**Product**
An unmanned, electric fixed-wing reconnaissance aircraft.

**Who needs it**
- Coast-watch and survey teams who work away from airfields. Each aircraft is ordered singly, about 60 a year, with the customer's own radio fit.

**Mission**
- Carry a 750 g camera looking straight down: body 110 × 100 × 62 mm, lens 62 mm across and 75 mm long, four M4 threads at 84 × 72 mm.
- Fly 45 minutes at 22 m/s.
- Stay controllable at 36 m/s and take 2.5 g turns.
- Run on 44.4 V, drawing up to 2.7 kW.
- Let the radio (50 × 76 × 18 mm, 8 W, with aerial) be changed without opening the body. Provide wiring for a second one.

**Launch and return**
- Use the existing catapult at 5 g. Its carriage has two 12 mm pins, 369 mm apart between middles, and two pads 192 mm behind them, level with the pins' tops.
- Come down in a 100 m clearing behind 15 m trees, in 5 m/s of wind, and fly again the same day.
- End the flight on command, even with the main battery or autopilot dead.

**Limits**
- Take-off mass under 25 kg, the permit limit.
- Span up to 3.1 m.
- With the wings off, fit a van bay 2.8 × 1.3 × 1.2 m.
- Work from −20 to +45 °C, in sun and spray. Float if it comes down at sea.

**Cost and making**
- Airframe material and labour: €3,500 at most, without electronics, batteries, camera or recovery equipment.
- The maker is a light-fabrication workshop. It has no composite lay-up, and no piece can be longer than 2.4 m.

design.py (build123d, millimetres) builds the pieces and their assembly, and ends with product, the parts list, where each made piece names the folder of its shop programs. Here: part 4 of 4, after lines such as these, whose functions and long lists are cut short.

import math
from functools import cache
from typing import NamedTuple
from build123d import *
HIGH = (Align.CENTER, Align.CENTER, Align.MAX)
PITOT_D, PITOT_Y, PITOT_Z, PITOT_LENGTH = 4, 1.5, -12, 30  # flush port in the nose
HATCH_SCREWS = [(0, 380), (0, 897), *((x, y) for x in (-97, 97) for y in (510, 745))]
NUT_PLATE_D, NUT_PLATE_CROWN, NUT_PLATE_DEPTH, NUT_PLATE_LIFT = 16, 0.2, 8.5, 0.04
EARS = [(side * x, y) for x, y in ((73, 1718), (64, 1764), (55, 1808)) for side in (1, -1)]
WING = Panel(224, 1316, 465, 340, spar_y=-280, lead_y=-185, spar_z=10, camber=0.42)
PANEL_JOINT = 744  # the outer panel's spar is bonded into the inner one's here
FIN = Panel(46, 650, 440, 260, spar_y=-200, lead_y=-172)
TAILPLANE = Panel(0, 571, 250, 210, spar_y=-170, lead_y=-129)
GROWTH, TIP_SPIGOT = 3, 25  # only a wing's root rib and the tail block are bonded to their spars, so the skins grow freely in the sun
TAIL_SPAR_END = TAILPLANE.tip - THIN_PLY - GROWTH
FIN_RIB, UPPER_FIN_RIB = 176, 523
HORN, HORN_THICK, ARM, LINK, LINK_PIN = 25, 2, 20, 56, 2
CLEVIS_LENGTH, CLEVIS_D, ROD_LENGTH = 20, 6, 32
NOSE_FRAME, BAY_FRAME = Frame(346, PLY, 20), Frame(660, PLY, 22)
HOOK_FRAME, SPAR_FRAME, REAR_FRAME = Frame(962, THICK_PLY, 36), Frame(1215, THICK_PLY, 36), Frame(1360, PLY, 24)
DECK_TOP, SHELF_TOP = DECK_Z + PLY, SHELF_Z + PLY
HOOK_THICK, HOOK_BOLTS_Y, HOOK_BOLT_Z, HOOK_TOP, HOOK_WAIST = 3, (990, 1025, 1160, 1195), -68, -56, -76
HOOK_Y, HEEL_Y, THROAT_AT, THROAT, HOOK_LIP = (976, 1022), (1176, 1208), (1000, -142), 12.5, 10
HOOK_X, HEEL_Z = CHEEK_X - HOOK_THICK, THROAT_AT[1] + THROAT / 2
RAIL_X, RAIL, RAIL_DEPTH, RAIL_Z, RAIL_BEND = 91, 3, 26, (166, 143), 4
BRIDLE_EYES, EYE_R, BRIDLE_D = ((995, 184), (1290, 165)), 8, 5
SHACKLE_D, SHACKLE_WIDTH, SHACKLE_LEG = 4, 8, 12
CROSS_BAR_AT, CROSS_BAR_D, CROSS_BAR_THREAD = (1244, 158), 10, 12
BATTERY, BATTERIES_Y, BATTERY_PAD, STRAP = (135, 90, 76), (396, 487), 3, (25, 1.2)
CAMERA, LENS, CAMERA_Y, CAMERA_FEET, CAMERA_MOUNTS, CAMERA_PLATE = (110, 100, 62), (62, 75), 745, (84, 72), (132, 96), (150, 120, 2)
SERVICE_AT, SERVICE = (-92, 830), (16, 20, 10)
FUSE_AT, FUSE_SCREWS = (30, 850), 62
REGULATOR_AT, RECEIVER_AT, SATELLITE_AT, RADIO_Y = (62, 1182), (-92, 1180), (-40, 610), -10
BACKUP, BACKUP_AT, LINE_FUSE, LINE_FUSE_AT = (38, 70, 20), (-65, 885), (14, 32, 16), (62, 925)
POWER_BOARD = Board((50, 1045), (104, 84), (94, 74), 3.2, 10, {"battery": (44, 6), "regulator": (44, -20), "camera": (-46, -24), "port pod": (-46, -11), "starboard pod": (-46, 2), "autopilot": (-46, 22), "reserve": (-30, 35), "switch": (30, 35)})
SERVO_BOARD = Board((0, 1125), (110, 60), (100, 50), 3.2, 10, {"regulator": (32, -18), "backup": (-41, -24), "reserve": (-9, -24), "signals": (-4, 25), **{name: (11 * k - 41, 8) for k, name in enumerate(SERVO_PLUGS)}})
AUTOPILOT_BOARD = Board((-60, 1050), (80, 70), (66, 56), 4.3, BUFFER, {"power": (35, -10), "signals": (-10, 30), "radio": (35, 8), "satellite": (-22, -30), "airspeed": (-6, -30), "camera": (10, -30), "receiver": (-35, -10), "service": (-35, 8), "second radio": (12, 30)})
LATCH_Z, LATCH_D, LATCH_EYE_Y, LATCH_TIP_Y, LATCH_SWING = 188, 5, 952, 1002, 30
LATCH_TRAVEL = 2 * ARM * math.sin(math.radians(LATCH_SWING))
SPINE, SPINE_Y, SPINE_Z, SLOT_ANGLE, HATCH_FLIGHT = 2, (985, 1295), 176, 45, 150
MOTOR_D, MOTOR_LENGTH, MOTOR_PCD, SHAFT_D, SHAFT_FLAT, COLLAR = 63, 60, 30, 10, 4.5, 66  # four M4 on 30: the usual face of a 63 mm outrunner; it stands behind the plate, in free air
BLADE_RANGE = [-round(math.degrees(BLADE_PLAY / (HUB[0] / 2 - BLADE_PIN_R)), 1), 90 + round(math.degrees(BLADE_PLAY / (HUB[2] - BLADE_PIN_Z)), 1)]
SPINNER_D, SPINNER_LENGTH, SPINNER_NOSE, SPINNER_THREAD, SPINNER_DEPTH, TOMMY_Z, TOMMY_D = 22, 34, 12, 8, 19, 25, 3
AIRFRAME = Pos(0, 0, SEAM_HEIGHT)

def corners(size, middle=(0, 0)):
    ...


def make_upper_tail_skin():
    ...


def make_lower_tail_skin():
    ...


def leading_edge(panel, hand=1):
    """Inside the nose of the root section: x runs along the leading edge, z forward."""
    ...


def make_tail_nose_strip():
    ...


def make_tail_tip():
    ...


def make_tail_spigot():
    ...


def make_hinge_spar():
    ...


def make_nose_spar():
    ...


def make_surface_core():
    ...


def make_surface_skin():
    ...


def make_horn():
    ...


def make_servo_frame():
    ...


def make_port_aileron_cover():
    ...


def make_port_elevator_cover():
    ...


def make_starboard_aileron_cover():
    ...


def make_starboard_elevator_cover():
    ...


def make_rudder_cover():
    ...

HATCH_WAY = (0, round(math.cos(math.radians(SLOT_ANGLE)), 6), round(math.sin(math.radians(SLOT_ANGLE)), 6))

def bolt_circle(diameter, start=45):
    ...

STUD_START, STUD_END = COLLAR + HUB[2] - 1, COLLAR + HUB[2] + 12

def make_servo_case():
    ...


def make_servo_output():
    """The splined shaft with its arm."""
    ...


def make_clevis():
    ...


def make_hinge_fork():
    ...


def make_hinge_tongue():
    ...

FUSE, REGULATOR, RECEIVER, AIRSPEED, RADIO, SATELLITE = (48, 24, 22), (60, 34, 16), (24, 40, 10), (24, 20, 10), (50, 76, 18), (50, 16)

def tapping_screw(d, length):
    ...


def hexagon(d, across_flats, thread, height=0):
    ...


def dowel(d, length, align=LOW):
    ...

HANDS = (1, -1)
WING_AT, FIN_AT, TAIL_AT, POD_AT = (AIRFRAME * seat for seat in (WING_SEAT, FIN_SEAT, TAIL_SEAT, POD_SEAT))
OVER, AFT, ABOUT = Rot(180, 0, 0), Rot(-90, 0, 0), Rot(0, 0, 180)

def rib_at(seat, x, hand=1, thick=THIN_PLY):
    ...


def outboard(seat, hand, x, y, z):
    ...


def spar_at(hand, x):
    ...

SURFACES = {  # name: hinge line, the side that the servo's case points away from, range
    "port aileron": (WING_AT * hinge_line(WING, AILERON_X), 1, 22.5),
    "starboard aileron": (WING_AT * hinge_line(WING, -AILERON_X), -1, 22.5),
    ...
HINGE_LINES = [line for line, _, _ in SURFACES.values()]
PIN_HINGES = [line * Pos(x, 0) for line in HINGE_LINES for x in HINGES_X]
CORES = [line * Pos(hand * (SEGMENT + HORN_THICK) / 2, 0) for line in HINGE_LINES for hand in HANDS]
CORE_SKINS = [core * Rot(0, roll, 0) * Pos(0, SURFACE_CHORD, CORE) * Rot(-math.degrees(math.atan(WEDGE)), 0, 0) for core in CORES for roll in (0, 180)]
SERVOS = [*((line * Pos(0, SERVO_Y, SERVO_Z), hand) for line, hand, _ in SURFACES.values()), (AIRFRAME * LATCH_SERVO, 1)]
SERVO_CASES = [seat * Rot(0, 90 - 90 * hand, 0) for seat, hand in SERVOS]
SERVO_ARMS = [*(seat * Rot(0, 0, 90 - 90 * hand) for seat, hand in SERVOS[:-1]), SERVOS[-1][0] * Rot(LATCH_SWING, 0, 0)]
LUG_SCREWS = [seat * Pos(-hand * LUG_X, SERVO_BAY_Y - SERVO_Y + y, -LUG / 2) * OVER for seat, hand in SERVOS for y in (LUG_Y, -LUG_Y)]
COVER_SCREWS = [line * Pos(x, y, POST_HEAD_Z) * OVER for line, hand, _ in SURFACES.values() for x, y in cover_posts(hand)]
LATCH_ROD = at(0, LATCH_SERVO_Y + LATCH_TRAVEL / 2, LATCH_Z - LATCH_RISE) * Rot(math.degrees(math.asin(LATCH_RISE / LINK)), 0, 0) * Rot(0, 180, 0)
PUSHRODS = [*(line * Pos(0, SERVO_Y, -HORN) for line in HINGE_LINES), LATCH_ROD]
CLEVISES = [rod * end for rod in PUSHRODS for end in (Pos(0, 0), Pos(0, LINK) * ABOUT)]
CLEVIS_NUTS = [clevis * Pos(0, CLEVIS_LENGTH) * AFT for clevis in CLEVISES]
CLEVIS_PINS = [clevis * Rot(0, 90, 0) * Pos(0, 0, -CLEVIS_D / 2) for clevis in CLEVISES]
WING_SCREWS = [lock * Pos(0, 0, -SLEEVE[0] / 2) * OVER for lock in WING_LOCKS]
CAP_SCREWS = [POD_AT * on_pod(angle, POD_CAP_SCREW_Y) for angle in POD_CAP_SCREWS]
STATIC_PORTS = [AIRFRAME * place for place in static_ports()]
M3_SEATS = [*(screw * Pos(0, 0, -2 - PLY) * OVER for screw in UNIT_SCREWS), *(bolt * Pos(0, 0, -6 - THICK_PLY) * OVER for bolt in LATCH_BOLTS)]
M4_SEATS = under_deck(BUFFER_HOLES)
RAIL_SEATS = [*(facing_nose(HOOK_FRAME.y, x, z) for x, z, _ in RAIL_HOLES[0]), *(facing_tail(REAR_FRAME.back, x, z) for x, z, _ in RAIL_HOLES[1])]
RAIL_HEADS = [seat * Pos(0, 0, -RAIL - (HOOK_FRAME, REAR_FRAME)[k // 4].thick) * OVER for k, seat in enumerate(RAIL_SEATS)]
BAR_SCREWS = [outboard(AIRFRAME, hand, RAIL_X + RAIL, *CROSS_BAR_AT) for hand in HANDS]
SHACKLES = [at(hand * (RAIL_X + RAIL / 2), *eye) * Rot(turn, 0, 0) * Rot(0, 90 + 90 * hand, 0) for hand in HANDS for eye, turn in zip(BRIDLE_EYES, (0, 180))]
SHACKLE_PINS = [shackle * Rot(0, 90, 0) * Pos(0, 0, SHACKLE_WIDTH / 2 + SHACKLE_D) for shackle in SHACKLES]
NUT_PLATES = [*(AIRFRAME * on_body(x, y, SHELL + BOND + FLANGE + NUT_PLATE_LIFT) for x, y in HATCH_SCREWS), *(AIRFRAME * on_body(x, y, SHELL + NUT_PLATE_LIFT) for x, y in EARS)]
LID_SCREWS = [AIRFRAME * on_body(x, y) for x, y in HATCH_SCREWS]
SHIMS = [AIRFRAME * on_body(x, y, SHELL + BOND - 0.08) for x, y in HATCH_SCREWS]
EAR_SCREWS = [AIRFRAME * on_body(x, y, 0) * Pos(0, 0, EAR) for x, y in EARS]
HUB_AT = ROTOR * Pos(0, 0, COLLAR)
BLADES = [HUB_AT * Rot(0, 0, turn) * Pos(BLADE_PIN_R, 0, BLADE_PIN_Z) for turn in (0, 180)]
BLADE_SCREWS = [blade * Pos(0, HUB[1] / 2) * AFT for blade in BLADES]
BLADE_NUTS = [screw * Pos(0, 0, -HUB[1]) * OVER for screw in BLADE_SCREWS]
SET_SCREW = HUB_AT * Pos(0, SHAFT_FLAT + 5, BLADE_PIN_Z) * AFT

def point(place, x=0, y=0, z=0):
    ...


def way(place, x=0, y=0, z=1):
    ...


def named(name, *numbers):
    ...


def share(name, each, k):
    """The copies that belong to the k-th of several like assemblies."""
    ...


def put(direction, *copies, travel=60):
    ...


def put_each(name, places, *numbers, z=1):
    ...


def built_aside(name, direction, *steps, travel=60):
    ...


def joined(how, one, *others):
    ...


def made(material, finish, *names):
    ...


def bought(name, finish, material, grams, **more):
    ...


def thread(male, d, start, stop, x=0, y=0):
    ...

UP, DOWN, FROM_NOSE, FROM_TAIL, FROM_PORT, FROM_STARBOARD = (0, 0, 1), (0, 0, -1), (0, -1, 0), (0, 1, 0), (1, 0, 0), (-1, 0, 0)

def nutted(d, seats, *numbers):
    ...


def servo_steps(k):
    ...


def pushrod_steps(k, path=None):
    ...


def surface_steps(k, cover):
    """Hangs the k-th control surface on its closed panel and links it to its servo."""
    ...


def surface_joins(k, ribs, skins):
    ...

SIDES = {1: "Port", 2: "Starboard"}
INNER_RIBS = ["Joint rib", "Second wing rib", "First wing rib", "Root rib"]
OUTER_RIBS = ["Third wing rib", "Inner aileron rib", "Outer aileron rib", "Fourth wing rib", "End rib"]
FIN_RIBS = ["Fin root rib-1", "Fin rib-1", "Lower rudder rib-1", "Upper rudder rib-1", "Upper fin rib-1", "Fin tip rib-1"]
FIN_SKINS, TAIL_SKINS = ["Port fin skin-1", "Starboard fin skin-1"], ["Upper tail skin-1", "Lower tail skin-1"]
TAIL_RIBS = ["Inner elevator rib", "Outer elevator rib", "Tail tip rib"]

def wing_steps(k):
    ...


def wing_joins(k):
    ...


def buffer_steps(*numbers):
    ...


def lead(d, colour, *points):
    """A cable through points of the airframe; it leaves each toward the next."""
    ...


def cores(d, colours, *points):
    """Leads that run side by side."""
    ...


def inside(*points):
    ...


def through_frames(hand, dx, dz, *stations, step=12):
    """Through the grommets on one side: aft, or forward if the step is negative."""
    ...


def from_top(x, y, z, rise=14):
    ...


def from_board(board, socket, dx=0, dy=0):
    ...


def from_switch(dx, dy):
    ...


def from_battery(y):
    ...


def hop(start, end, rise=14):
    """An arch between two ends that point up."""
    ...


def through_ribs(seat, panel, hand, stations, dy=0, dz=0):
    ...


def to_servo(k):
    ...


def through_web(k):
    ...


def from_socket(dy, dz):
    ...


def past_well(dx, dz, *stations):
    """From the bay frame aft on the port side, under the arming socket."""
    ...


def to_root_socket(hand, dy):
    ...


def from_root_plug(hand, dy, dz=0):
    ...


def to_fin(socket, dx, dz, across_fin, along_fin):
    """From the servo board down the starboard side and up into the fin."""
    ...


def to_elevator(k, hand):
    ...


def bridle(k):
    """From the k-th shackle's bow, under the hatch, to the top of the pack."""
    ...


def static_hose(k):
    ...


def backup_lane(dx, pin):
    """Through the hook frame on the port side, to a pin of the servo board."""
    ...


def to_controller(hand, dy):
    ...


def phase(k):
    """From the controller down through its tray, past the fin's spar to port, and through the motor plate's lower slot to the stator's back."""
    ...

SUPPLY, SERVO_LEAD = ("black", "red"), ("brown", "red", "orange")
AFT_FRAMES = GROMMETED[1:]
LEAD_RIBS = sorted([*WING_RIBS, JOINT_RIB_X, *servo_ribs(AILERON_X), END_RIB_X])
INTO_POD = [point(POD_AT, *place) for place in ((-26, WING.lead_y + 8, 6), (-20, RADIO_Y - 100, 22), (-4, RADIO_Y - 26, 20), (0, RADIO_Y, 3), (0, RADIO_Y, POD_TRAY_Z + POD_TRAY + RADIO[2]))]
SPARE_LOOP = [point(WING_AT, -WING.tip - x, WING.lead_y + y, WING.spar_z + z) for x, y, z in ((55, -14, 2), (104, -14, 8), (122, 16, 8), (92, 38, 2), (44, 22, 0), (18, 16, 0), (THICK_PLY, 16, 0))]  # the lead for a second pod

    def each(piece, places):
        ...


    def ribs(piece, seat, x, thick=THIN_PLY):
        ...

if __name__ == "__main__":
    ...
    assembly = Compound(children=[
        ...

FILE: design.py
        *ribs(make_tail_tip(), TAIL_AT, TAILPLANE.tip),  # Tail tip
        *each(make_tail_spigot(), [outboard(TAIL_AT, hand, TAIL_SPAR_END + GROWTH, TAILPLANE.spar_y, TAILPLANE.spar_z) for hand in HANDS]),  # Tail spigot
        *each(make_tail_nose_strip(), [TAIL_AT * Rot(0, roll, 0) * leading_edge(TAILPLANE) for roll in (0, 180)]),  # Tail nose strip
        TAIL_AT * make_upper_tail_skin(),  # Upper tail skin-1
        TAIL_AT * make_lower_tail_skin(),  # Lower tail skin-1
        *each(make_hinge_spar(), HINGE_LINES),  # Hinge spar
        *each(make_hinge_fork(), PIN_HINGES),  # Hinge fork
        *each(make_hinge_tongue(), PIN_HINGES),  # Hinge tongue
        *each(make_nose_spar(), HINGE_LINES),  # Nose spar
        *each(make_surface_core(), CORES),  # Surface core
        *each(make_surface_skin(), CORE_SKINS),  # Surface skin
        *each(make_horn(), [rib_at(line, -HORN_THICK / 2) for line in HINGE_LINES]),  # Horn
        *each(make_servo_frame(), [seat for seat, _ in SERVOS[:-1]]),  # Servo frame
        *each(make_servo_case(), SERVO_CASES),  # Servo case
        *each(make_servo_output(), SERVO_ARMS),  # Servo output
        *each(tapping_screw(2.2, 6.5), LUG_SCREWS),  # Servo screw
        HINGE_LINES[0] * make_port_aileron_cover(),  # Port aileron cover-1
        HINGE_LINES[1] * make_starboard_aileron_cover(),  # Starboard aileron cover-1
        HINGE_LINES[2] * make_port_elevator_cover(),  # Port elevator cover-1
        HINGE_LINES[3] * make_starboard_elevator_cover(),  # Starboard elevator cover-1
        HINGE_LINES[4] * make_rudder_cover(),  # Rudder cover-1
        *each(tapping_screw(2.2, 6.5), COVER_SCREWS),  # Cover screw
        *each(dowel(3, ROD_LENGTH, HIGH), [rod * Pos(0, (LINK + ROD_LENGTH) / 2) * AFT for rod in PUSHRODS]),  # Pushrod
        *each(make_clevis(), CLEVISES),  # Clevis
        *each(hexagon(3, 5.5, 1.5), CLEVIS_NUTS),  # Clevis nut
        *each(dowel(LINK_PIN, CLEVIS_D), CLEVIS_PINS),  # Clevis pin
    ])

    SLATE, BLACK, WHITE, RED = "#39424f", "#15181f", "#eceff2", "#c8402c"
    MOTOR = "brushless outrunner motor 63 mm, 170 rpm/V, 44.4 V, 2.7 kW, two sealed bearings, with propeller adapter"
    SERVO = "slim wing servo 12 x 30 x 35, 7.4 V, 2.2 N m, 0.11 s per 60 deg, brushless, steel gears, magnetic encoder, IP54"
    PIN_HINGE, MOUNT = "pin hinge point 4.7 mm for model aircraft", "silicone gel vibration mount 15 x 15 M4, two studs 10 mm, 6 N/mm"
    SHACKLE = "D shackle 4 mm with screw pin, stainless steel, breaks at 8 kN"
    STANDARD = {
        "Hatch screw": "ISO7380 M4x10", "Fairing screw": "ISO7380 M4x12", "Hook bolt": "ISO4762 M5x20", "Unit screw": "ISO4762 M3x12",
        "Buffer nut": "ISO10511 M4", "Controller screw": "ISO4762 M4x12", "Camera screw": "ISO7380 M4x8", "Standoff screw": "ISO7380 M3x8", "Board screw": "ISO7380 M3x6",
        "Box screw": "ISO7380 M4x16", "Latch bolt": "ISO4762 M3x20", "Rail bolt": "ISO4762 M5x20", "Bar screw": "ISO4762 M5x12",
        "Fork pin": "ISO2338 4x10", "Socket screw": "TAPPING 2.9x9.5", "Motor screw": "ISO4762 M4x12", "Set screw": "ISO4026 M4x5",
        "Blade screw": "ISO4762 M4x30", "Incidence pin": "ISO2338 8x40", "Wing screw": "ISO4762 M5x50", "Lock insert": "INSERT M5x10", "Pod screw": "ISO4762 M4x20",
        "Pod cap screw": "TAPPING 2.9x9.5", "Cap insert": "INSERT M5x10", "Tail bolt": "ISO4762 M5x25", "Servo screw": "TAPPING 2.2x6.5",
        "Cover screw": "TAPPING 2.2x6.5", "Pushrod": "ROD M3x32", "Clevis nut": "ISO4035 M3", "Clevis pin": "ISO2338 2x6",
        **{f"Washer M{d}": f"ISO7089 M{d}" for d in (3, 4)}, **{f"Nut M{d}": f"ISO10511 M{d}" for d in (3, 4, 5)},
    }
    FRAMES = [f"{name} frame-1" for name in ("Nose", "Bay", "Hook", "Spar", "Rear", "Duct", "Fin", "Stern")]
    SHELLS, STRIPS = ["Lower shell-1", "Upper shell-1"], named("Seam strip", 1, 2)
    SKID_PADS = [f"{name} skid-1" for name in ("Front", *SIDES.values())]
    LINKED = [*SURFACES, "latch"]
    RAILS = [f"{side} bridle rail-1" for side in SIDES.values()]

    product = {
        "name": "Fixed-wing reconnaissance drone",
        # It balances at y = 1,130, 18 % of the mean chord ahead of its neutral point; stalls at 16 m/s, cruises 45 minutes at 22, and reaches 31.
        "yearly": 60,
        "balances": True,  # it flies; on the ground it lies on its three crush pads
        "pieces": {
            **made("ASA", SLATE + " plastic", "Lower shell", "Upper shell", "Hatch flange", "Front hatch", "Chute hatch", "Port fin skin", "Starboard fin skin", "Upper tail skin", "Lower tail skin", "Seam strip", "Fin nose strip", "Tail nose strip"),
            **made("ASA", BLACK + " plastic", "Pod tube", "Port nose strip", "Starboard nose strip", *(f"{side} inner {face} skin" for side in SIDES.values() for face in ("upper", "lower"))),
            **made("ASA", WHITE + " plastic", "Port outer upper skin", "Starboard outer upper skin", "Surface skin", "Hatch shim"),
            **made("ASA", RED + " plastic", "Port outer lower skin", "Starboard outer lower skin"),
            **made("PA12", SLATE + " paint", "Intake fairing", "Fin cap", "Rudder cover", "Port elevator cover", "Starboard elevator cover"),
            **made("PA12", BLACK + " paint", "Front skid", "Port skid", "Starboard skid", "Arming well", "Pod nose", "Pod tail", "Pod saddle", *(f"{side} root {end}" for side in SIDES.values() for end in ("nose", "tail"))),
            **made("PA12", RED + " paint", "Port aileron cover", "Starboard aileron cover"),
            **made("PA12", "white plastic", "Pitot boss", "Lock block", "Joiner plug", "Window ring", "Tail block", "Servo frame", "Latch bracket", "Latch guide", "Tip spigot", "Tail spigot"),
            **made("plywood", "plywood", *(name[:-2] for name in FRAMES + FIN_RIBS), *INNER_RIBS, *OUTER_RIBS, *TAIL_RIBS, "Battery tray", "Camera tray", "Avionics tray", "Controller tray", "Fin shelf", "Battery wall", "Camera wall", "Wing cheek", "Hatch bow"),  # all varnished
            **made("plywood", WHITE + " paint", "Wing tip"),
            **made("plywood", SLATE + " paint", "Tail tip"),
            **made("spruce", "spruce", "Bearer", "Battery stop"),
            **made("spruce", WHITE + " paint", "Hinge spar", "Nose spar"),
            **made("foam", "white plastic", "Surface core", "Float", "Inner web", "Rear web", "Outer web", "Trailing strip"),
            **made("foam", "black plastic", "Battery pad", "Crush pad"),
            **made("acrylic", "clear", "Window pane"),
            **made("aluminium 6061-T6", "aluminium", "Fin spar", "Tail ring", "Horn", "Camera plate", "Pod tray"),
            **made("aluminium 7075-T6", "anodised aluminium", "Joiner", "Inner spar", "Outer spar", "Tail spar"),
            **made("aluminium 6061-T6", "anodised aluminium", "Motor plate", "Hub", "Spinner nut", "Launch hook", "Hatch spine", "Cross bar"),
            **made("aluminium 5052-H32", "aluminium", "Chute box", "Port bridle rail", "Starboard bridle rail"),
            **made("stainless steel 304", "stainless steel", "Latch pin", "Pitot tube"),
            **made("FR4", "green", "Power board", "Servo board", "Autopilot board"),
            **{name: {"bought": size} for name, size in STANDARD.items()},
            "Motor stator": bought(MOTOR, "copper", "steel", 370, threads=[thread(False, 4, 0, 8, *hole) for hole in bolt_circle(MOTOR_PCD)]),
            "Motor rotor": bought(MOTOR, "black paint", "steel", 260, threads=[thread(True, SPINNER_THREAD, STUD_START, STUD_END)]),
            "Blade": bought("carbon folding propeller blade 18 x 13, pusher, 8 mm root", "black plastic", "carbon epoxy", 24),
            "Servo case": bought(SERVO, "#a02018 paint", "aluminium", 33),
            "Servo output": bought(SERVO, "aluminium", "aluminium", 3.5),
            "Hinge fork": bought(PIN_HINGE, "white plastic", "PA6", 0.3),
            "Hinge tongue": bought(PIN_HINGE, "white plastic", "PA6", 0.3),
            "Clevis": bought("clevis M3 for 2 mm pin", "aluminium", "aluminium", 1.2, threads=[{**thread(False, 3, 0, 0), "from": [0, CLEVIS_LENGTH, 0], "to": [0, CLEVIS_LENGTH / 2, 0]}]),
            **{name: bought(MOUNT, "zinc steel", "zinc steel", 2.9, threads=[thread(True, 4, 0, -10)]) for name in ("Buffer foot", "Buffer head")},
            "Buffer rubber": bought(MOUNT, "black", "silicone", 2.4, flexible=True),
            "Ball damper": bought("hollow silicone ball damper 14 x 15, push-in, 0.4 N/mm", "#2858a8 rubber", "silicone", 0.8, flexible=True),
            "Shackle": bought(SHACKLE, "stainless steel", "stainless steel", 5, threads=[{**thread(False, SHACKLE_D, 0, 0), "from": [-SHACKLE_WIDTH / 2, 0, 0], "to": [-SHACKLE_WIDTH / 2 - SHACKLE_D, 0, 0]}]),
            "Shackle pin": bought(SHACKLE, "stainless steel", "stainless steel", 2.4, threads=[thread(True, SHACKLE_D, -SHACKLE_WIDTH - SHACKLE_D, -SHACKLE_WIDTH - 2 * SHACKLE_D)]),
            "Static port": bought("static port, 20 mm flange, 4 mm hose stem", "aluminium", "aluminium", 0.8),
            "Service socket": bought("sealed service socket, 4 poles, with cap", "black plastic", "PA6", 4),
            "Standoff": bought("hexagon standoff M3 x 10, female-female, 5.5 across flats, brass", "brass", "brass", 1.76, threads=[thread(False, 3, 0, 5), thread(False, 3, 10, 5)]),
            "Nut plate": bought("bonded self-locking dome nut plate M4, 16 mm base", "stainless steel", "stainless steel", 3, threads=[thread(False, 4, 0, -NUT_PLATE_DEPTH)]),
            "Washer M5": bought("large washer ISO 7093 M5, 5.3 x 15 x 1.2", "stainless steel", "stainless steel", 1.5),

            "Grommet": bought("push-in rubber cable bush 20 x 16 x 7 with one flange", "black rubber", "rubber EPDM", 2, flexible=True),
            "Front seal": bought("self-adhesive EPDM foam tape 14 x 1", "black rubber", "foam", 3),
            "Chute seal": bought("self-adhesive soft polyurethane foam tape 6 x 2, 4 kPa at 25 %", "black rubber", "foam", 1),
            "Battery": bought("sealed lithium-ion battery pack 6S 22.2 V 20 Ah, 100 A, with protection board and thermistor", "#2858a8 plastic", "lithium-ion cells", 1900),
            "Backup battery": bought("sealed lithium iron phosphate battery pack 2S 6.6 V 1.1 Ah with protection board and thermistor", "#2858a8 plastic", "lithium iron phosphate cells", 90),
            "Battery strap": bought("hook-and-loop strap 25 x 550", "black", "nylon webbing", 8, flexible=True),
            "Backup strap": bought("hook-and-loop strap 25 x 200", "black", "nylon webbing", 3, flexible=True),
            "Line fuse": bought("sealed in-line fuse holder with blade fuse 10 A 58 V", "black plastic", "PA6", 10),
            "Parking socket": bought("sealed dummy socket 8 mm", "black plastic", "PA6", 0.5),
            "Fuse": bought("bolt-down fuse holder with fuse 80 A 58 V", "black plastic", "PA6", 35),
            "Arming socket": bought("panel socket, two poles of 90 A and two of 5 A, anti-spark", "yellow plastic", "PA6", 14),
            "Arming plug": bought("bridging plug with pull handle, two poles of 90 A and two of 5 A", "red plastic", "PA6", 18),
            "Motor controller": bought("sealed sensorless brushless motor controller 12S 44.4 V 80 A, IP67, with brake and heat sink", "aluminium", "aluminium", 150),
            "Servo regulator": bought("sealed step-down regulator 44.4 V to 7.4 V, 20 A", "aluminium", "aluminium", 50),
            "Receiver": bought("sealed command radio receiver 868 MHz, 5 to 8.4 V", "black plastic", "ABS", 12),
            "Network switch": bought("sealed three-port Ethernet switch 12 V 1 W", "black plastic", "ABS", 20),
            "Radio": bought("sealed data and video radio 12 V 8 W, serial and Ethernet ports, with aerial", "aluminium", "aluminium", 110),
            "Satellite receiver": bought("satellite receiver with compass 5 V", "black plastic", "ABS", 32),
            "Airspeed sensor": bought("air data sensor 5 V: airspeed and static pressure, one pitot and two static stems", "black plastic", "ABS", 8),
            "Camera": bought("sealed survey camera 12 V 10 W with 35 mm lens and Ethernet video output", "black paint", "aluminium", 750, threads=[thread(False, 4, 0, 8, *hole) for hole in corners(CAMERA_FEET)]),
            "Parachute": bought("recovery parachute 3.3 m for 25 kg, 4.5 m/s, packed, with four-leg bridle and sprung pilot chute", "orange", "nylon fabric", 1000),
            "Wing socket": bought("sealed blind-mate socket, 12 poles, 5 A, contacts floating 0.5 mm", "green plastic", "PA6", 3),
            "Wing plug": bought("sealed blind-mate plug, 12 poles, 5 A", "green plastic", "PA6", 3),
        },
        "bodies": {
            "airframe": ["Lower shell-1"],
            **{name: [f"Nose spar-{k}", f"Horn-{k}", *share("Surface core", 2, k), *share("Surface skin", 4, k), *share("Hinge tongue", 4, k)] for k, name in enumerate(SURFACES, 1)},
            **{name + " arm": [f"Servo output-{k}"] for k, name in enumerate(LINKED, 1)},
            **{name + " rod": [f"Pushrod-{k}", *share("Clevis", 2, k), *share("Clevis nut", 2, k), *share("Clevis pin", 2, k)] for k, name in enumerate(LINKED, 1)},
            "latch": ["Latch pin-1"],
            "chute hatch": ["Chute hatch-1", "Hatch spine-1", *named("Hatch bow", 1, 2, 3)],
            "propeller": ["Motor rotor-1", "Hub-1", "Set screw-1", "Spinner nut-1", *named("Blade screw", 1, 2), *named("Nut M4", 5, 6)],
            "lower blade": ["Blade-1"],
            "upper blade": ["Blade-2"],
        },
        # Motor, camera, board, cross bar, wing, tail and set screws, the shackle pins and the spinner nut take thread-locking fluid; the other nuts lock themselves.
        "joins": [
            *(join for name in [*FRAMES, *STRIPS, "Tail ring-1"] for join in joined("glue", name, *SHELLS)),
            *(join for name in STRIPS for join in joined("glue", name, *FRAMES)),
            *joined("glue", "Lower shell-1", *SKID_PADS, "Window ring-1", "Pitot boss-1", "Arming well-1", *named("Static port", 1, 2)),
            *([name, f"Crush pad-{k}", "press"] for k, name in enumerate(SKID_PADS, 1)),
            *joined("glue", "Pitot boss-1", "Pitot tube-1", "Upper shell-1"),
            *joined("glue", "Window ring-1", "Window pane-1"),
            *(["Upper shell-1", name, "glue"] for name in ["Hatch flange-1", *share("Nut plate", 6, 2)]),
            *joined("glue", "Hook frame-1", "Hatch flange-1"),  # its crown passes the bridle's pull to the skin
            *joined("glue", "Hatch flange-1", "Front seal-1", "Chute seal-1", *share("Nut plate", 6, 1), *share("Hatch shim", 6, 1)),
            *joined("glue", "Battery tray-1", *FRAMES[:2], "Satellite receiver-1", "Battery stop-1", *named("Battery pad", 1, 2)),
            *joined("glue", "Camera tray-1", *FRAMES[1:3], "Line fuse-1", "Service socket-1"),
            *joined("tie", "Backup strap-1", "Backup battery-1", "Camera tray-1"),
            *joined("glue", "Avionics tray-1", *FRAMES[2:4], "Servo regulator-1", "Receiver-1", "Network switch-1"),
            *joined("glue", "Controller tray-1", *FRAMES[5:7], *named("Nut plate", 21, 22)),
            *joined("glue", "Nose frame-1", "Airspeed sensor-1", *named("Float", 1, 2)),
            *(join for name in ("Avionics tray-1", "Autopilot board-1") for join in joined("snap", name, *share("Ball damper", 4, 1))),
            *(join for k in (1, 2) for join in [
                *joined("glue", f"Fin shelf-{k}", *FRAMES[6:], "Fin spar-1"),
                *joined("glue", f"Wing cheek-{k}", *FRAMES[2:4], "Joiner-1"),
                *joined("glue", f"Battery wall-{k}", *FRAMES[:2], "Battery tray-1"),
                *joined("glue", f"Camera wall-{k}", *FRAMES[1:3], "Camera tray-1"),
                *joined("glue", f"Bearer-{k}", *FRAMES[2:4], *share("Nut plate", 2, 8 + k)),
                *joined("glue", "Joiner-1", f"Joiner plug-{k}"),
                *joined("tie", f"Battery strap-{k}", f"Battery-{k}", "Battery tray-1"),
                *wing_joins(k),
                *(join for name in TAIL_RIBS for join in joined("glue", f"{name}-{k}", *TAIL_SKINS)),
                *joined("glue", f"Tail tip rib-{k}", f"Tail tip-{k}", f"Tail spigot-{k}"),
                *joined("glue", f"Tail nose strip-{k}", *TAIL_SKINS, *(f"{name}-{k}" for name in TAIL_RIBS[:2])),
                *surface_joins(k + 2, [f"{name}-{k}" for name in TAIL_RIBS[:2]], TAIL_SKINS),
            ]),
            *(join for k, name in enumerate(FRAMES[1:6], 1) for join in joined("press", name, *share("Grommet", 2, k))),
            *joined("glue", "Latch guide-1", "Fork pin-1"),
            *joined("glue", "Chute hatch-1", "Hatch spine-1", *share("Hatch bow", 3, 1)),
            *joined("glue", "Hatch spine-1", *share("Hatch bow", 3, 1)),
            *joined("glue", "Wing tip-2", "Parking socket-1"),
            *joined("rests", "Parachute-1", "Chute box-1"),
            *joined("press", "Arming plug-1", "Arming socket-1"),
            *joined("glue", "Pod tube-1", "Pod saddle-1", "Pod nose-1", "Pod tray-1"),
            *joined("glue", "Pod tray-1", "Radio-1"),
            *(join for name in FIN_RIBS for join in joined("glue", name, "Fin spar-1", *FIN_SKINS)),
            *surface_joins(5, FIN_RIBS[2:4], FIN_SKINS),
            *(join for name in FIN_SKINS for join in joined("glue", name, "Fin nose strip-1", *named("Outer web", 9, 10))),
            *joined("glue", "Fin nose strip-1", *FIN_RIBS[1:-1]),
            *joined("glue", "Fin root rib-1", *FRAMES[6:]),
            *joined("glue", "Fin cap-1", "Fin spar-1", "Fin tip rib-1"),
            *joined("press", "Fin cap-1", *named("Cap insert", 1, 2)),
            *joined("glue", "Tail block-1", "Tail spar-1", *TAIL_SKINS),
            *([f"Clevis pin-{k}", f"Clevis-{k}", "press"] for k in range(1, len(CLEVISES) + 1)),
        ],
        "joints": [
            {"name": "propeller", "type": "hinge", "on": "airframe", "moves": "propeller", "at": point(HUB_AT), "axis": way(HUB_AT)},
            *({"name": name, "type": "hinge", "on": "airframe", "moves": name, "at": point(line), "axis": way(line, 1, 0, 0), "range": [-swing, swing]} for name, (line, _, swing) in SURFACES.items()),
            *({"name": name + " arm", "type": "hinge", "on": "airframe", "moves": name + " arm", "at": point(seat), "axis": way(seat, 1, 0, 0)} for name, (seat, _) in zip(SURFACES, SERVOS)),
            {"name": "latch arm", "type": "hinge", "on": "airframe", "moves": "latch arm", "at": point(SERVOS[-1][0]), "axis": [1, 0, 0], "range": [0, 2 * LATCH_SWING]},
            *({"name": name + " rod", "type": "hinge", "on": name + " arm", "moves": name + " rod", "at": point(rod), "axis": way(rod, 1, 0, 0)} for name, rod in zip(LINKED, PUSHRODS)),
            {"name": "latch", "type": "slide", "on": "airframe", "moves": "latch", "at": point(LATCH_ROD, y=LINK), "axis": [0, -1, 0]},
            {"name": "chute hatch", "type": "slide", "on": "airframe", "moves": "chute hatch", "at": point(AIRFRAME, 0, *CROSS_BAR_AT), "axis": list(HATCH_WAY), "range": [0, HATCH_FLIGHT], "comes_out": True, "after": {"latch arm": 2 * LATCH_SWING}, "holds_by": "load"},  # the pilot chute throws it off
            *({"name": name, "type": "hinge", "on": "propeller", "moves": name, "at": point(blade), "axis": way(blade, 0, -1, 0), "range": BLADE_RANGE, "holds_by": "load"} for name, blade in zip(("lower blade", "upper blade"), BLADES)),  # flung open, folded by the airstream
        ],
        "stops": [
            {"joint": "chute hatch", "at": 0, "between": ["Chute hatch-1", "Chute seal-1"]},
            *({"joint": name, "at": angle, "between": [f"Blade-{k}", "Hub-1"]} for k, name in enumerate(("lower blade", "upper blade"), 1) for angle in BLADE_RANGE),
        ],
        "loops": [{"between": [name + " rod", name], "at": point(rod, y=LINK), "axis": way(rod, 1, 0, 0)} for name, rod in zip(LINKED, PUSHRODS)],
        "drives": [  # a surface's figures are the servo's through arm and horn at neutral; at the ends of the range it gains 6 %
            {"joint": "propeller", "by": ["Motor stator-1", "Motor rotor-1"], "rated": 3.4, "peak": 4.5, "speed": 42000},
            *({"joint": name, "by": [f"Servo case-{k}", f"Servo output-{k}"], "rated": 0.8 * HORN / ARM, "peak": 2.2 * HORN / ARM, "speed": 545 * ARM / HORN} for k, name in enumerate(SURFACES, 1)),
            {"joint": "latch arm", "by": ["Servo case-6", "Servo output-6"], "rated": 0.8, "peak": 2.2, "speed": 545},
        ],
        # 44.4 V, 80 A: two packs in series, fuse, arming plug (it cuts everything), motor controller, three phases to the motor; a 10 A line fuse feeds the power board.
        # 12 V, 2.5 A from the power board, on its own fuse: camera, network switch, and a radio at each tip through the wing root plugs. The switch sends the camera's video the same way.
        # 5 V, 1 A from the power board, on its own fuse: autopilot, and through it the satellite receiver and the air data sensor.
        # 7.4 V, 20 A from the servo regulator, on the servo board: five surface servos (driver and encoder inside), each on a 3 A fuse.
        # Safe rail, 5 A, by fuse and diode from the regulator and from the 6.6 V backup battery (through the arming plug's small poles): latch servo, receiver, the latch controller's own fused 3.3 V, and a reserve 5 V for the autopilot.
        # The autopilot's pulses reach the servos and the motor controller through the servo board. To land, it brakes the motor, pulls up to 17 m/s and draws the latch; the pilot chute then passes over the tailplane. When the main supply fails, it only draws the latch.
        # Autopilot and receiver each send 1.0 ms pulses all flight, to separate pins of the latch controller on the servo board; it leaves the throttle free and holds the latch servo shut with pulses of its own.
        # Ten pulses in a row of 1.7 to 2.3 ms from either one cut the throttle until the arming plug is pulled; the latch is drawn 1.5 s later, when the propeller has stopped. A silent or stuck line changes nothing.
        # Board plugs: two-pole JST XH for 12 V only, JST VH for the backup battery, Micro-Fit 3.0 at both ends of the reserve 5 V, JST PH on the autopilot's 3.3 V ports
        # The latch controller is programmed on its three pads, and all three boards are lacquered after test.
        "cables": [
            lead(5, "red", *from_battery(BATTERIES_Y[0] + 22), *inside((100, sum(BATTERIES_Y) / 2, -55)), *from_battery(BATTERIES_Y[1] - 22)[::-1]),
            lead(5, "red", *from_battery(BATTERIES_Y[0] - 28), *inside((112, 400, -76), (126, 520, -84)), *through_frames(1, -4, 0, BAY_FRAME), *inside((112, 780, -66), (66, 836, -54)), *from_top(FUSE_AT[0] + 12, FUSE_AT[1], DECK_TOP + FUSE[2])[::-1]),
            lead(5, "red", *from_top(FUSE_AT[0] - 12, FUSE_AT[1], DECK_TOP + FUSE[2]), *inside((36, 868, -60), (104, 874, -84)), *from_socket(-6, 0)[::-1]),
            lead(5, "red", *from_socket(6, 0), *inside((122, 904, -96)), *through_frames(1, -4, 0, *AFT_FRAMES), *inside((70, 1672, 46), *to_controller(1, -20))),
            lead(5, "black", *from_battery(BATTERIES_Y[1] + 18), *inside((112, 560, -70)), *past_well(4, 0, *AFT_FRAMES), *inside((78, 1704, 46), *to_controller(1, 22))),
            lead(2.5, "red", *from_socket(8, 4), *inside((90, 900, -70)), *from_top(LINE_FUSE_AT[0], LINE_FUSE_AT[1] - 10, DECK_TOP + LINE_FUSE[2])[::-1]),
            lead(2.5, "red", *from_top(LINE_FUSE_AT[0], LINE_FUSE_AT[1] + 10, DECK_TOP + LINE_FUSE[2]), *inside((104, 925, -72)), *through_frames(1, 0, 5, HOOK_FRAME), *inside((120, 1010, -66)), *from_board(POWER_BOARD, "battery", dy=5)[::-1]),
            lead(2.5, "black", *from_battery(BATTERIES_Y[1] + 28), *inside((106, 575, -90)), *past_well(0, -5, HOOK_FRAME), *inside((124, 1022, -74)), *from_board(POWER_BOARD, "battery")[::-1]),
            *(lead(4, colour, *phase(k)) for k, colour in zip((-1, 0, 1), ("red", "yellow", "blue"))),
            *cores(3, SUPPLY, *hop(from_board(POWER_BOARD, "regulator"), from_top(REGULATOR_AT[0] + 15, REGULATOR_AT[1], DECK_TOP + REGULATOR[2]), 30)),
            *cores(3, SUPPLY, *hop(from_top(REGULATOR_AT[0] - 15, REGULATOR_AT[1], DECK_TOP + REGULATOR[2]), from_board(SERVO_BOARD, "regulator"), 24)),
            lead(1.8, "red", *from_top(BACKUP_AT[0] + 8, BACKUP_AT[1] + 26, DECK_TOP + BACKUP[2]), *inside((0, 894, -60), (100, 882, -74)), *from_socket(0, 3)[::-1]),
            lead(1.8, "red", *from_socket(0, -3), *inside((128, 892, -106), (138, 924, -94)), *backup_lane(4, 0)),
            lead(1.8, "black", *from_top(BACKUP_AT[0] - 8, BACKUP_AT[1] + 26, DECK_TOP + BACKUP[2]), *inside((20, 930, -60), (108, 930, -62)), *backup_lane(-4, 1)),
            *cores(1.5, SUPPLY, *hop(from_board(POWER_BOARD, "autopilot"), from_board(AUTOPILOT_BOARD, "power"))),
            *cores(1.5, SUPPLY, *hop(from_board(POWER_BOARD, "switch"), from_switch(-2, -16), 4)),
            *cores(1.5, SUPPLY, *hop(from_board(SERVO_BOARD, "reserve"), from_board(POWER_BOARD, "reserve"))),
            lead(2.5, "grey", *from_board(AUTOPILOT_BOARD, "service"), *inside((-118, 1016, -84)), *through_frames(-1, 0, -6, HOOK_FRAME, step=-12), *inside((-104, 860, -74)), *from_top(*SERVICE_AT, DECK_TOP + SERVICE[2])[::-1]),
            lead(2.5, "blue", *inside((-42, CAMERA_Y + CAMERA[1] / 2, -70), (-42, 815, -70), (-84, 860, -62)), *through_frames(-1, 0, 6, HOOK_FRAME), *inside((-100, 1010, -50), (40, 1116, -44), (64, 1124, -58)), *from_switch(-14, -8)[::-1]),  # video
            lead(2.5, "blue", *from_switch(12, 4), *to_root_socket(1, 1.5)),
            lead(2.5, "blue", *from_switch(-14, 8), *inside((70, 1140, -40), (40, 1146, -34), (-70, 1168, -36)), *to_root_socket(-1, 1.5)),
            lead(2.5, "blue", *from_root_plug(1, 0.5, 3), *through_ribs(WING_AT, WING, 1, LEAD_RIBS, 0.5, 3), *([x + 4, y, z] for x, y, z in INTO_POD)),
            lead(2.5, "blue", *from_root_plug(-1, 0.5, 3), *through_ribs(WING_AT, WING, -1, LEAD_RIBS, 0.5, 3), *([x, y, z + 3] for x, y, z in SPARE_LOOP)),
            lead(3, "grey", *hop(from_board(AUTOPILOT_BOARD, "signals"), from_board(SERVO_BOARD, "signals"), 18)),
            lead(2.5, "grey", *hop(from_top(RECEIVER_AT[0], RECEIVER_AT[1] - 14, DECK_TOP + RECEIVER[2]), from_board(AUTOPILOT_BOARD, "receiver"))),
            *cores(1.2, SERVO_LEAD, *hop(from_top(RECEIVER_AT[0], RECEIVER_AT[1] + 10, DECK_TOP + RECEIVER[2]), from_board(SERVO_BOARD, "receiver"), 26)),
            *(lead(3, colour, *from_board(board, "camera"), *inside((-70, 1020 + x, -56 + dz)), *through_frames(-1, 3.5, dz, HOOK_FRAME, step=-12), *inside((x - 30, 860, -74), (x, 815, -70), (x, CAMERA_Y + CAMERA[1] / 2, -70))) for colour, board, x, dz in (("black", POWER_BOARD, -15, 3.5), ("grey", AUTOPILOT_BOARD, -30, -3.5))),
            lead(3, "grey", *from_board(AUTOPILOT_BOARD, "satellite"), *inside((-112, 1002, -72)), *through_frames(-1, -3.5, -3.5, HOOK_FRAME, BAY_FRAME, step=-12), *inside((-112, 628, -74), (-76, 614, -62)), *from_top(SATELLITE_AT[0] - 12, SATELLITE_AT[1], DECK_TOP + SATELLITE[1])[::-1]),
            lead(3, "grey", *from_board(AUTOPILOT_BOARD, "airspeed"), *inside((-104, 998, -62)), *through_frames(-1, -3.5, 3.5, HOOK_FRAME, BAY_FRAME, step=-12), *inside((-100, 440, -42), (-60, 376, -27), (0, 354, -27), (0, NOSE_FRAME.y - 5, -20), (0, NOSE_FRAME.y - 5, -AIRSPEED[1] / 2))),
            lead(6, "white", *inside((0, PITOT_Y + PITOT_LENGTH, PITOT_Z), (0, 60, PITOT_Z), (0, 310, 4), (0, NOSE_FRAME.y - AIRSPEED[2], 4))),  # pitot hose
            *(lead(6, "white", *static_hose(k)) for k in range(len(HANDS))),
            *(lead(BRIDLE_D, "yellow", *bridle(k)) for k in range(len(SHACKLES))),  # aramid
            *cores(1.2, SERVO_LEAD, *from_board(SERVO_BOARD, "latch"), *inside((-30, 1110, -56), (-122, 1060, -66)), *through_frames(-1, 0, 0, HOOK_FRAME, step=-12), *inside((-110, 915, -50), (60, 900, 70), (84, 894, 138)), *to_servo(6)),
            *cores(1.2, SERVO_LEAD, *from_board(SERVO_BOARD, "throttle"), *inside((-70, 1166, -60), (-124, 1172, -80)), *through_frames(-1, -3, 3, *AFT_FRAMES[1:]), *inside((-72, 1672, 46), *to_controller(-1, -20))),
            *cores(1.2, SERVO_LEAD, *to_fin("rudder", 3, 3, 0, -2.5), *through_ribs(FIN_AT, FIN, 1, [FIN_RIB], -2.5), *through_web(10), *to_servo(5)),
            *(core for k, hand in enumerate(HANDS, 1) for core in cores(1.2, SERVO_LEAD, *to_elevator(k, hand))),
            lead(2.5, "grey", *from_board(AUTOPILOT_BOARD, "radio"), *inside((40, 1150, -56)), *to_root_socket(1, -1.5)),
            lead(2.5, "grey", *from_board(AUTOPILOT_BOARD, "second radio"), *inside((-50, 1090, -46), (-68, 1150, -48)), *to_root_socket(-1, -1.5)),
            *(cable for k, hand in enumerate(HANDS, 1) for cable in [
                *cores(1.2, SERVO_LEAD, *from_board(SERVO_BOARD, f"{SIDES[k].lower()} aileron"), *inside((hand * 54, 1192, -62)), *to_root_socket(hand, 5)),
                *cores(1.5, SUPPLY, *from_board(POWER_BOARD, f"{SIDES[k].lower()} pod"), *inside((10 + hand * 20, 1084, -58), (hand * 70, 1160, -56)), *to_root_socket(hand, -5)),
                *cores(1.2, SERVO_LEAD, *from_root_plug(hand, 2), *through_ribs(WING_AT, WING, hand, LEAD_RIBS[:4], 2), *through_web(4 * k - 2), *to_servo(k)),
                lead(3.5, "black", *from_root_plug(hand, -2), *through_ribs(WING_AT, WING, hand, LEAD_RIBS, -2), *(INTO_POD if hand > 0 else SPARE_LOOP)),
            ]),
        ],
        "order": [
            put(UP, "Lower shell-1"),
            put(DOWN, *SKID_PADS),
            put(UP, "Window ring-1"),
            put(UP, "Window pane-1"),
            put(FROM_TAIL, "Pitot boss-1"),
            put(FROM_NOSE, "Pitot tube-1"),
            *put_each("Static port", STATIC_PORTS, 1, 2),
            *built_aside("arming well", FROM_STARBOARD, put(UP, "Arming well-1"), put(FROM_STARBOARD, "Arming socket-1"), put(FROM_STARBOARD, *named("Socket screw", 1, 2))),
            *built_aside(
                "skeleton", UP,
                put(UP, "Nose frame-1"),
                put(FROM_NOSE, "Airspeed sensor-1", *named("Float", 1, 2)),
                *built_aside("battery bay", FROM_TAIL, put(UP, "Battery tray-1"), put(FROM_PORT, "Battery wall-1"), put(FROM_STARBOARD, "Battery wall-2")),
                put(UP, "Satellite receiver-1", "Battery stop-1", *named("Battery pad", 1, 2)),
                put(FROM_TAIL, "Bay frame-1"),
                put(FROM_TAIL, *named("Grommet", 1, 2)),
                *built_aside(
                    "camera bay", FROM_TAIL,
                    put(UP, "Camera tray-1"),
                    put(FROM_PORT, "Camera wall-1"),
                    put(FROM_STARBOARD, "Camera wall-2"),
                    put(UP, "Service socket-1", "Fuse-1", "Line fuse-1"),
                    put(UP, *named("Unit screw", 1, 2)),
                    *nutted(3, M3_SEATS, 1, 2),
                    *buffer_steps(1, 2, 3, 4),
                    *built_aside("camera", UP, put(UP, "Camera plate-1"), put(UP, "Camera-1"), put(DOWN, *share("Camera screw", 4, 1))),
                    put(UP, *share("Buffer nut", 4, 1)),
                ),
                *built_aside(
                    "latch wall", FROM_TAIL,
                    put(UP, "Hook frame-1"),
                    put(FROM_TAIL, "Latch guide-1", *named("Grommet", 3, 4)),
                    put(FROM_PORT, "Fork pin-1"),
                    put(FROM_NOSE, "Latch bracket-1"),
                    put(FROM_NOSE, *named("Latch bolt", 1, 2)),
                    *nutted(3, M3_SEATS, 3, 4),
                    put(FROM_NOSE, "Latch pin-1"),
                    *servo_steps(6),
                ),
                *built_aside(
                    "avionics", FROM_TAIL,
                    put(UP, "Avionics tray-1"),
                    put(UP, *share("Standoff", 8, 1)),
                    put(DOWN, *share("Standoff screw", 8, 1)),
                    put(UP, *share("Ball damper", 4, 1)),
                    put(UP, "Power board-1", "Servo board-1", "Autopilot board-1", "Servo regulator-1", "Receiver-1", "Network switch-1"),
                    put(UP, *share("Board screw", 8, 1)),
                ),
                *(step for k, hand in enumerate(HANDS, 1) for step in built_aside(
                    f"cheek {k}", FROM_TAIL,
                    put(UP, f"Wing cheek-{k}"),
                    put((-hand, 0, 0), f"Launch hook-{k}"),
                    put((hand, 0, 0), *share("Washer M5", 4, k + 2)),
                    put((hand, 0, 0), *share("Hook bolt", 4, k)),
                    put((-hand, 0, 0), *share("Nut M5", 4, k + 2)),
                )),
                put(FROM_TAIL, *named("Bearer", 1, 2)),
                put(DOWN, *share("Nut plate", 4, 5), travel=20),
                *built_aside(
                    "spar wall", FROM_TAIL,
                    put(UP, "Spar frame-1"),
                    put(FROM_TAIL, *named("Grommet", 5, 6)),
                ),
                *built_aside("rails", FROM_TAIL, put(UP, "Cross bar-1"), put(FROM_PORT, RAILS[0]), put(FROM_STARBOARD, RAILS[1]), *put_each("Bar screw", BAR_SCREWS, 1, 2)),
                *built_aside("rear wall", FROM_TAIL, put(UP, "Rear frame-1"), put(FROM_TAIL, *named("Grommet", 7, 8))),
                *put_each("Rail bolt", RAIL_HEADS, *range(1, len(RAIL_HEADS) + 1)),
                *nutted(5, RAIL_SEATS, *range(1, len(RAIL_SEATS) + 1)),
                put(UP, *share("Shackle", 4, 1)),
                *put_each("Shackle pin", SHACKLE_PINS, 1, 2, 3, 4),
                put(FROM_PORT, "Seam strip-1"),
                *built_aside(
                    "stern", FROM_STARBOARD,
                    put(UP, "Controller tray-1"),
                    put(DOWN, *named("Nut plate", 21, 22)),
                    put(UP, "Motor controller-1"),
                    put(UP, *named("Controller screw", 1, 2)),
                    put(FROM_NOSE, "Duct frame-1"),
                    put(FROM_TAIL, *named("Grommet", 9, 10)),
                    put(FROM_TAIL, "Fin frame-1"),
                    put(FROM_TAIL, *named("Fin shelf", 1, 2)),
                    put(FROM_TAIL, "Stern frame-1"),
                ),
                put(FROM_STARBOARD, "Seam strip-2"),
            ),
            put(UP, "Tail ring-1"),
            put(FROM_PORT, "Joiner-1"),
            *(put((hand, 0, 0), f"Joiner plug-{k}") for k, hand in enumerate(HANDS, 1)),
            *built_aside(
                "back", UP,
                put(UP, "Upper shell-1"),
                put(DOWN, "Hatch flange-1"),
                *put_each("Nut plate", NUT_PLATES, *range(1, len(NUT_PLATES) + 1), z=-1),
                put(UP, "Front seal-1", "Chute seal-1"),
                *put_each("Hatch shim", SHIMS, *range(1, len(SHIMS) + 1)),
            ),
            *(put((hand, 0, 0), name) for k, hand in enumerate(HANDS, 1) for name in (f"{SIDES[k]} root tail-1", f"{SIDES[k]} root nose-1", f"Incidence pin-{k}", f"Wing socket-{k}")),
            *built_aside(
                "fin", UP,
                put(UP, "Fin spar-1"),
                *(put(UP, name) for name in [*FIN_RIBS[:3], "Servo frame-5", *FIN_RIBS[3:], "Fin cap-1"]),
                put(UP, *named("Cap insert", 1, 2)),
                put(FROM_TAIL, "Hinge spar-5"),
                *servo_steps(5),
                put(FROM_NOSE, "Fin nose strip-1"),
                put(FROM_PORT, "Port fin skin-1"),
                put(FROM_STARBOARD, *named("Outer web", 9, 10)),
                put(FROM_STARBOARD, "Starboard fin skin-1"),
                *surface_steps(5, "Rudder cover-1"),
            ),
            put(UP, "Intake fairing-1"),
            *put_each("Fairing screw", EAR_SCREWS, *range(1, len(EARS) + 1)),
            *built_aside(
                "tailplane", UP,
                put(UP, "Tail spar-1"),
                put(FROM_PORT, "Tail block-1"),
                *(put((hand, 0, 0), name) for k, hand in enumerate(HANDS, 1) for name in (f"Inner elevator rib-{k}", f"Servo frame-{k + 2}", f"Outer elevator rib-{k}", f"Tail spigot-{k}", f"Tail tip rib-{k}", f"Tail tip-{k}")),
                put(FROM_TAIL, *named("Hinge spar", 3, 4)),
                *servo_steps(3),
                *servo_steps(4),
                put(FROM_NOSE, *named("Tail nose strip", 1, 2)),
                put(DOWN, "Lower tail skin-1"),
                put(UP, "Upper tail skin-1"),
                *surface_steps(3, "Port elevator cover-1"),
                *surface_steps(4, "Starboard elevator cover-1"),
            ),
            put(UP, *named("Tail bolt", 1, 2)),
            *built_aside("motor", FROM_TAIL, put(UP, "Motor plate-1"), put(FROM_TAIL, "Motor stator-1", "Motor rotor-1"), put(FROM_NOSE, *share("Motor screw", 4, 1))),
            put(FROM_TAIL, *share("Motor screw", 4, 2)),
            put(FROM_TAIL, "Hub-1"),
            put(way(SET_SCREW), "Set screw-1"),
            put(FROM_TAIL, "Spinner nut-1"),
            put(FROM_TAIL, *named("Blade", 1, 2)),
            *put_each("Blade screw", BLADE_SCREWS, 1, 2),
            *(put(way(nut), f"Nut M4-{k}") for k, nut in enumerate(BLADE_NUTS, len(M4_SEATS) + 1)),
            *wing_steps(1),
            *wing_steps(2),
            put(FROM_STARBOARD, "Parking socket-1"),
            put(way(WING_SCREWS[0]), *named("Wing screw", 1, 2)),
            *built_aside(
                "pod", FROM_PORT,
                put(UP, "Pod tube-1"),
                put(FROM_STARBOARD, "Pod saddle-1"),
                *built_aside("radio", way(POD_AT, 0, 1, 0), put(UP, "Pod tray-1"), put(UP, "Radio-1")),
                put(way(POD_AT, 0, -1, 0), "Pod nose-1"),
            ),
            put(FROM_PORT, *named("Pod screw", 1, 2)),
            put(way(POD_AT, 0, 1, 0), "Pod tail-1"),
            *put_each("Pod cap screw", CAP_SCREWS, 1, 2),
            put(UP, "Chute box-1", travel=240),  # last, once every lead is plugged into the boards under it
            put(UP, *share("Box screw", 4, 1)),
            put(UP, "Parachute-1"),
            {"group": "lid", "steps": [put(UP, "Hatch spine-1"), put(UP, *share("Hatch bow", 3, 1)), put(UP, "Chute hatch-1")]},
            {**put(HATCH_WAY, "@lid", travel=HATCH_FLIGHT), "aside": {"Latch pin-1": [0, -LATCH_TRAVEL, 0]}},
            *pushrod_steps(6, [[0, 0, 12], [0, -140, 0], [0, 0, 80]]),  # set to length with the hatch shut, through the front opening
            {"put": ["Battery-1"], "path": [[0, BATTERIES_Y[1] - BATTERIES_Y[0], 0], [0, 0, 360]]},
            put(UP, "Battery-2", travel=360),
            {"put": ["Backup battery-1"], "path": [[0, 0, 150], [-BACKUP_AT[0], -140, 0], [0, 0, 220]]},
            *({"put": [name], "in_place": "threaded"} for name in [*named("Battery strap", 1, 2), "Backup strap-1"]),
            put(UP, "Front hatch-1"),
            *put_each("Hatch screw", LID_SCREWS, *range(1, len(HATCH_SCREWS) + 1)),
            put(DOWN, *share("Crush pad", 3, 1)),
            put(FROM_PORT, "Arming plug-1"),
        ],
        "show": [
            {"move": {"propeller": 720, "port aileron": 22.5, "starboard aileron": -22.5, "rudder": 25}, "seconds": 1.2, "steady": True},
            {"move": {"propeller": 1440, "port aileron": -22.5, "starboard aileron": 22.5, "rudder": -25}, "seconds": 1.2, "steady": True},
            {"move": {"propeller": 2160, "port aileron": 0, "starboard aileron": 0, "rudder": 0, "port elevator": -25, "starboard elevator": -25}, "seconds": 1.2, "steady": True},
            {"move": {"propeller": 2610, "port elevator": 25, "starboard elevator": 25}, "seconds": 1},
            {"move": {"lower blade": 90, "upper blade": 90, "latch arm": 2 * LATCH_SWING, "port elevator": 0, "starboard elevator": 0}, "seconds": 0.7},
            {"move": {"chute hatch": HATCH_FLIGHT}, "seconds": 0.8},
        ],
        "spec": {
            "grams": 23300,
            "volts": 44.4,
            "watts": 2700,
            "loads": [
                # 5 g off the catapult, 173 mm under the centre of gravity: the push with the lip's hold, and the heel
                *({"on": f"Launch hook-{k}", "newtons": 740, "way": [0, -0.77, -0.63], "at": point(AIRFRAME, hand * (HOOK_X + HOOK_THICK / 2), THROAT_AT[0] - 4.8, THROAT_AT[1] - 4.1)} for k, hand in enumerate(HANDS, 1)),
                *({"on": f"Launch hook-{k}", "newtons": 580, "way": [0, 0, 1], "at": point(AIRFRAME, hand * (HOOK_X + HOOK_THICK / 2), sum(HEEL_Y) / 2, HEEL_Z)} for k, hand in enumerate(HANDS, 1)),
                # 10 g as the parachute opens: aft on the front legs, then upright on all four
                *({"on": name, "newtons": newtons, "way": direction, "at": point(AIRFRAME, hand * (RAIL_X + RAIL / 2), *eye)} for name, hand in zip(RAILS, HANDS) for newtons, direction, eye in ((1140, [0, 0.87, 0.5], BRIDLE_EYES[0]), (570, [0, -0.24, 0.97], BRIDLE_EYES[1]))),
                *({"on": name, "newtons": 1815, "way": [0, 0, 1]} for name in SKID_PADS),  # 24 g as the pads crush
                {"on": "Battery tray-1", "newtons": 895, "way": [0, 0, -1], "at": point(AIRFRAME, 0, sum(BATTERIES_Y) / 2, DECK_TOP)},  # both packs at 24 g
                *({"on": f"Inner spar-{k}", "newtons": 286, "way": [0, 0, 1], "at": point(spar_at(hand, PANEL_JOINT))} for k, hand in enumerate(HANDS, 1)),  # 2.5 g in a turn
                *({"joint": name, "newton_metres": 0.9} for name in SURFACES),  # full throw at 36 m/s
            ],
        },
    }
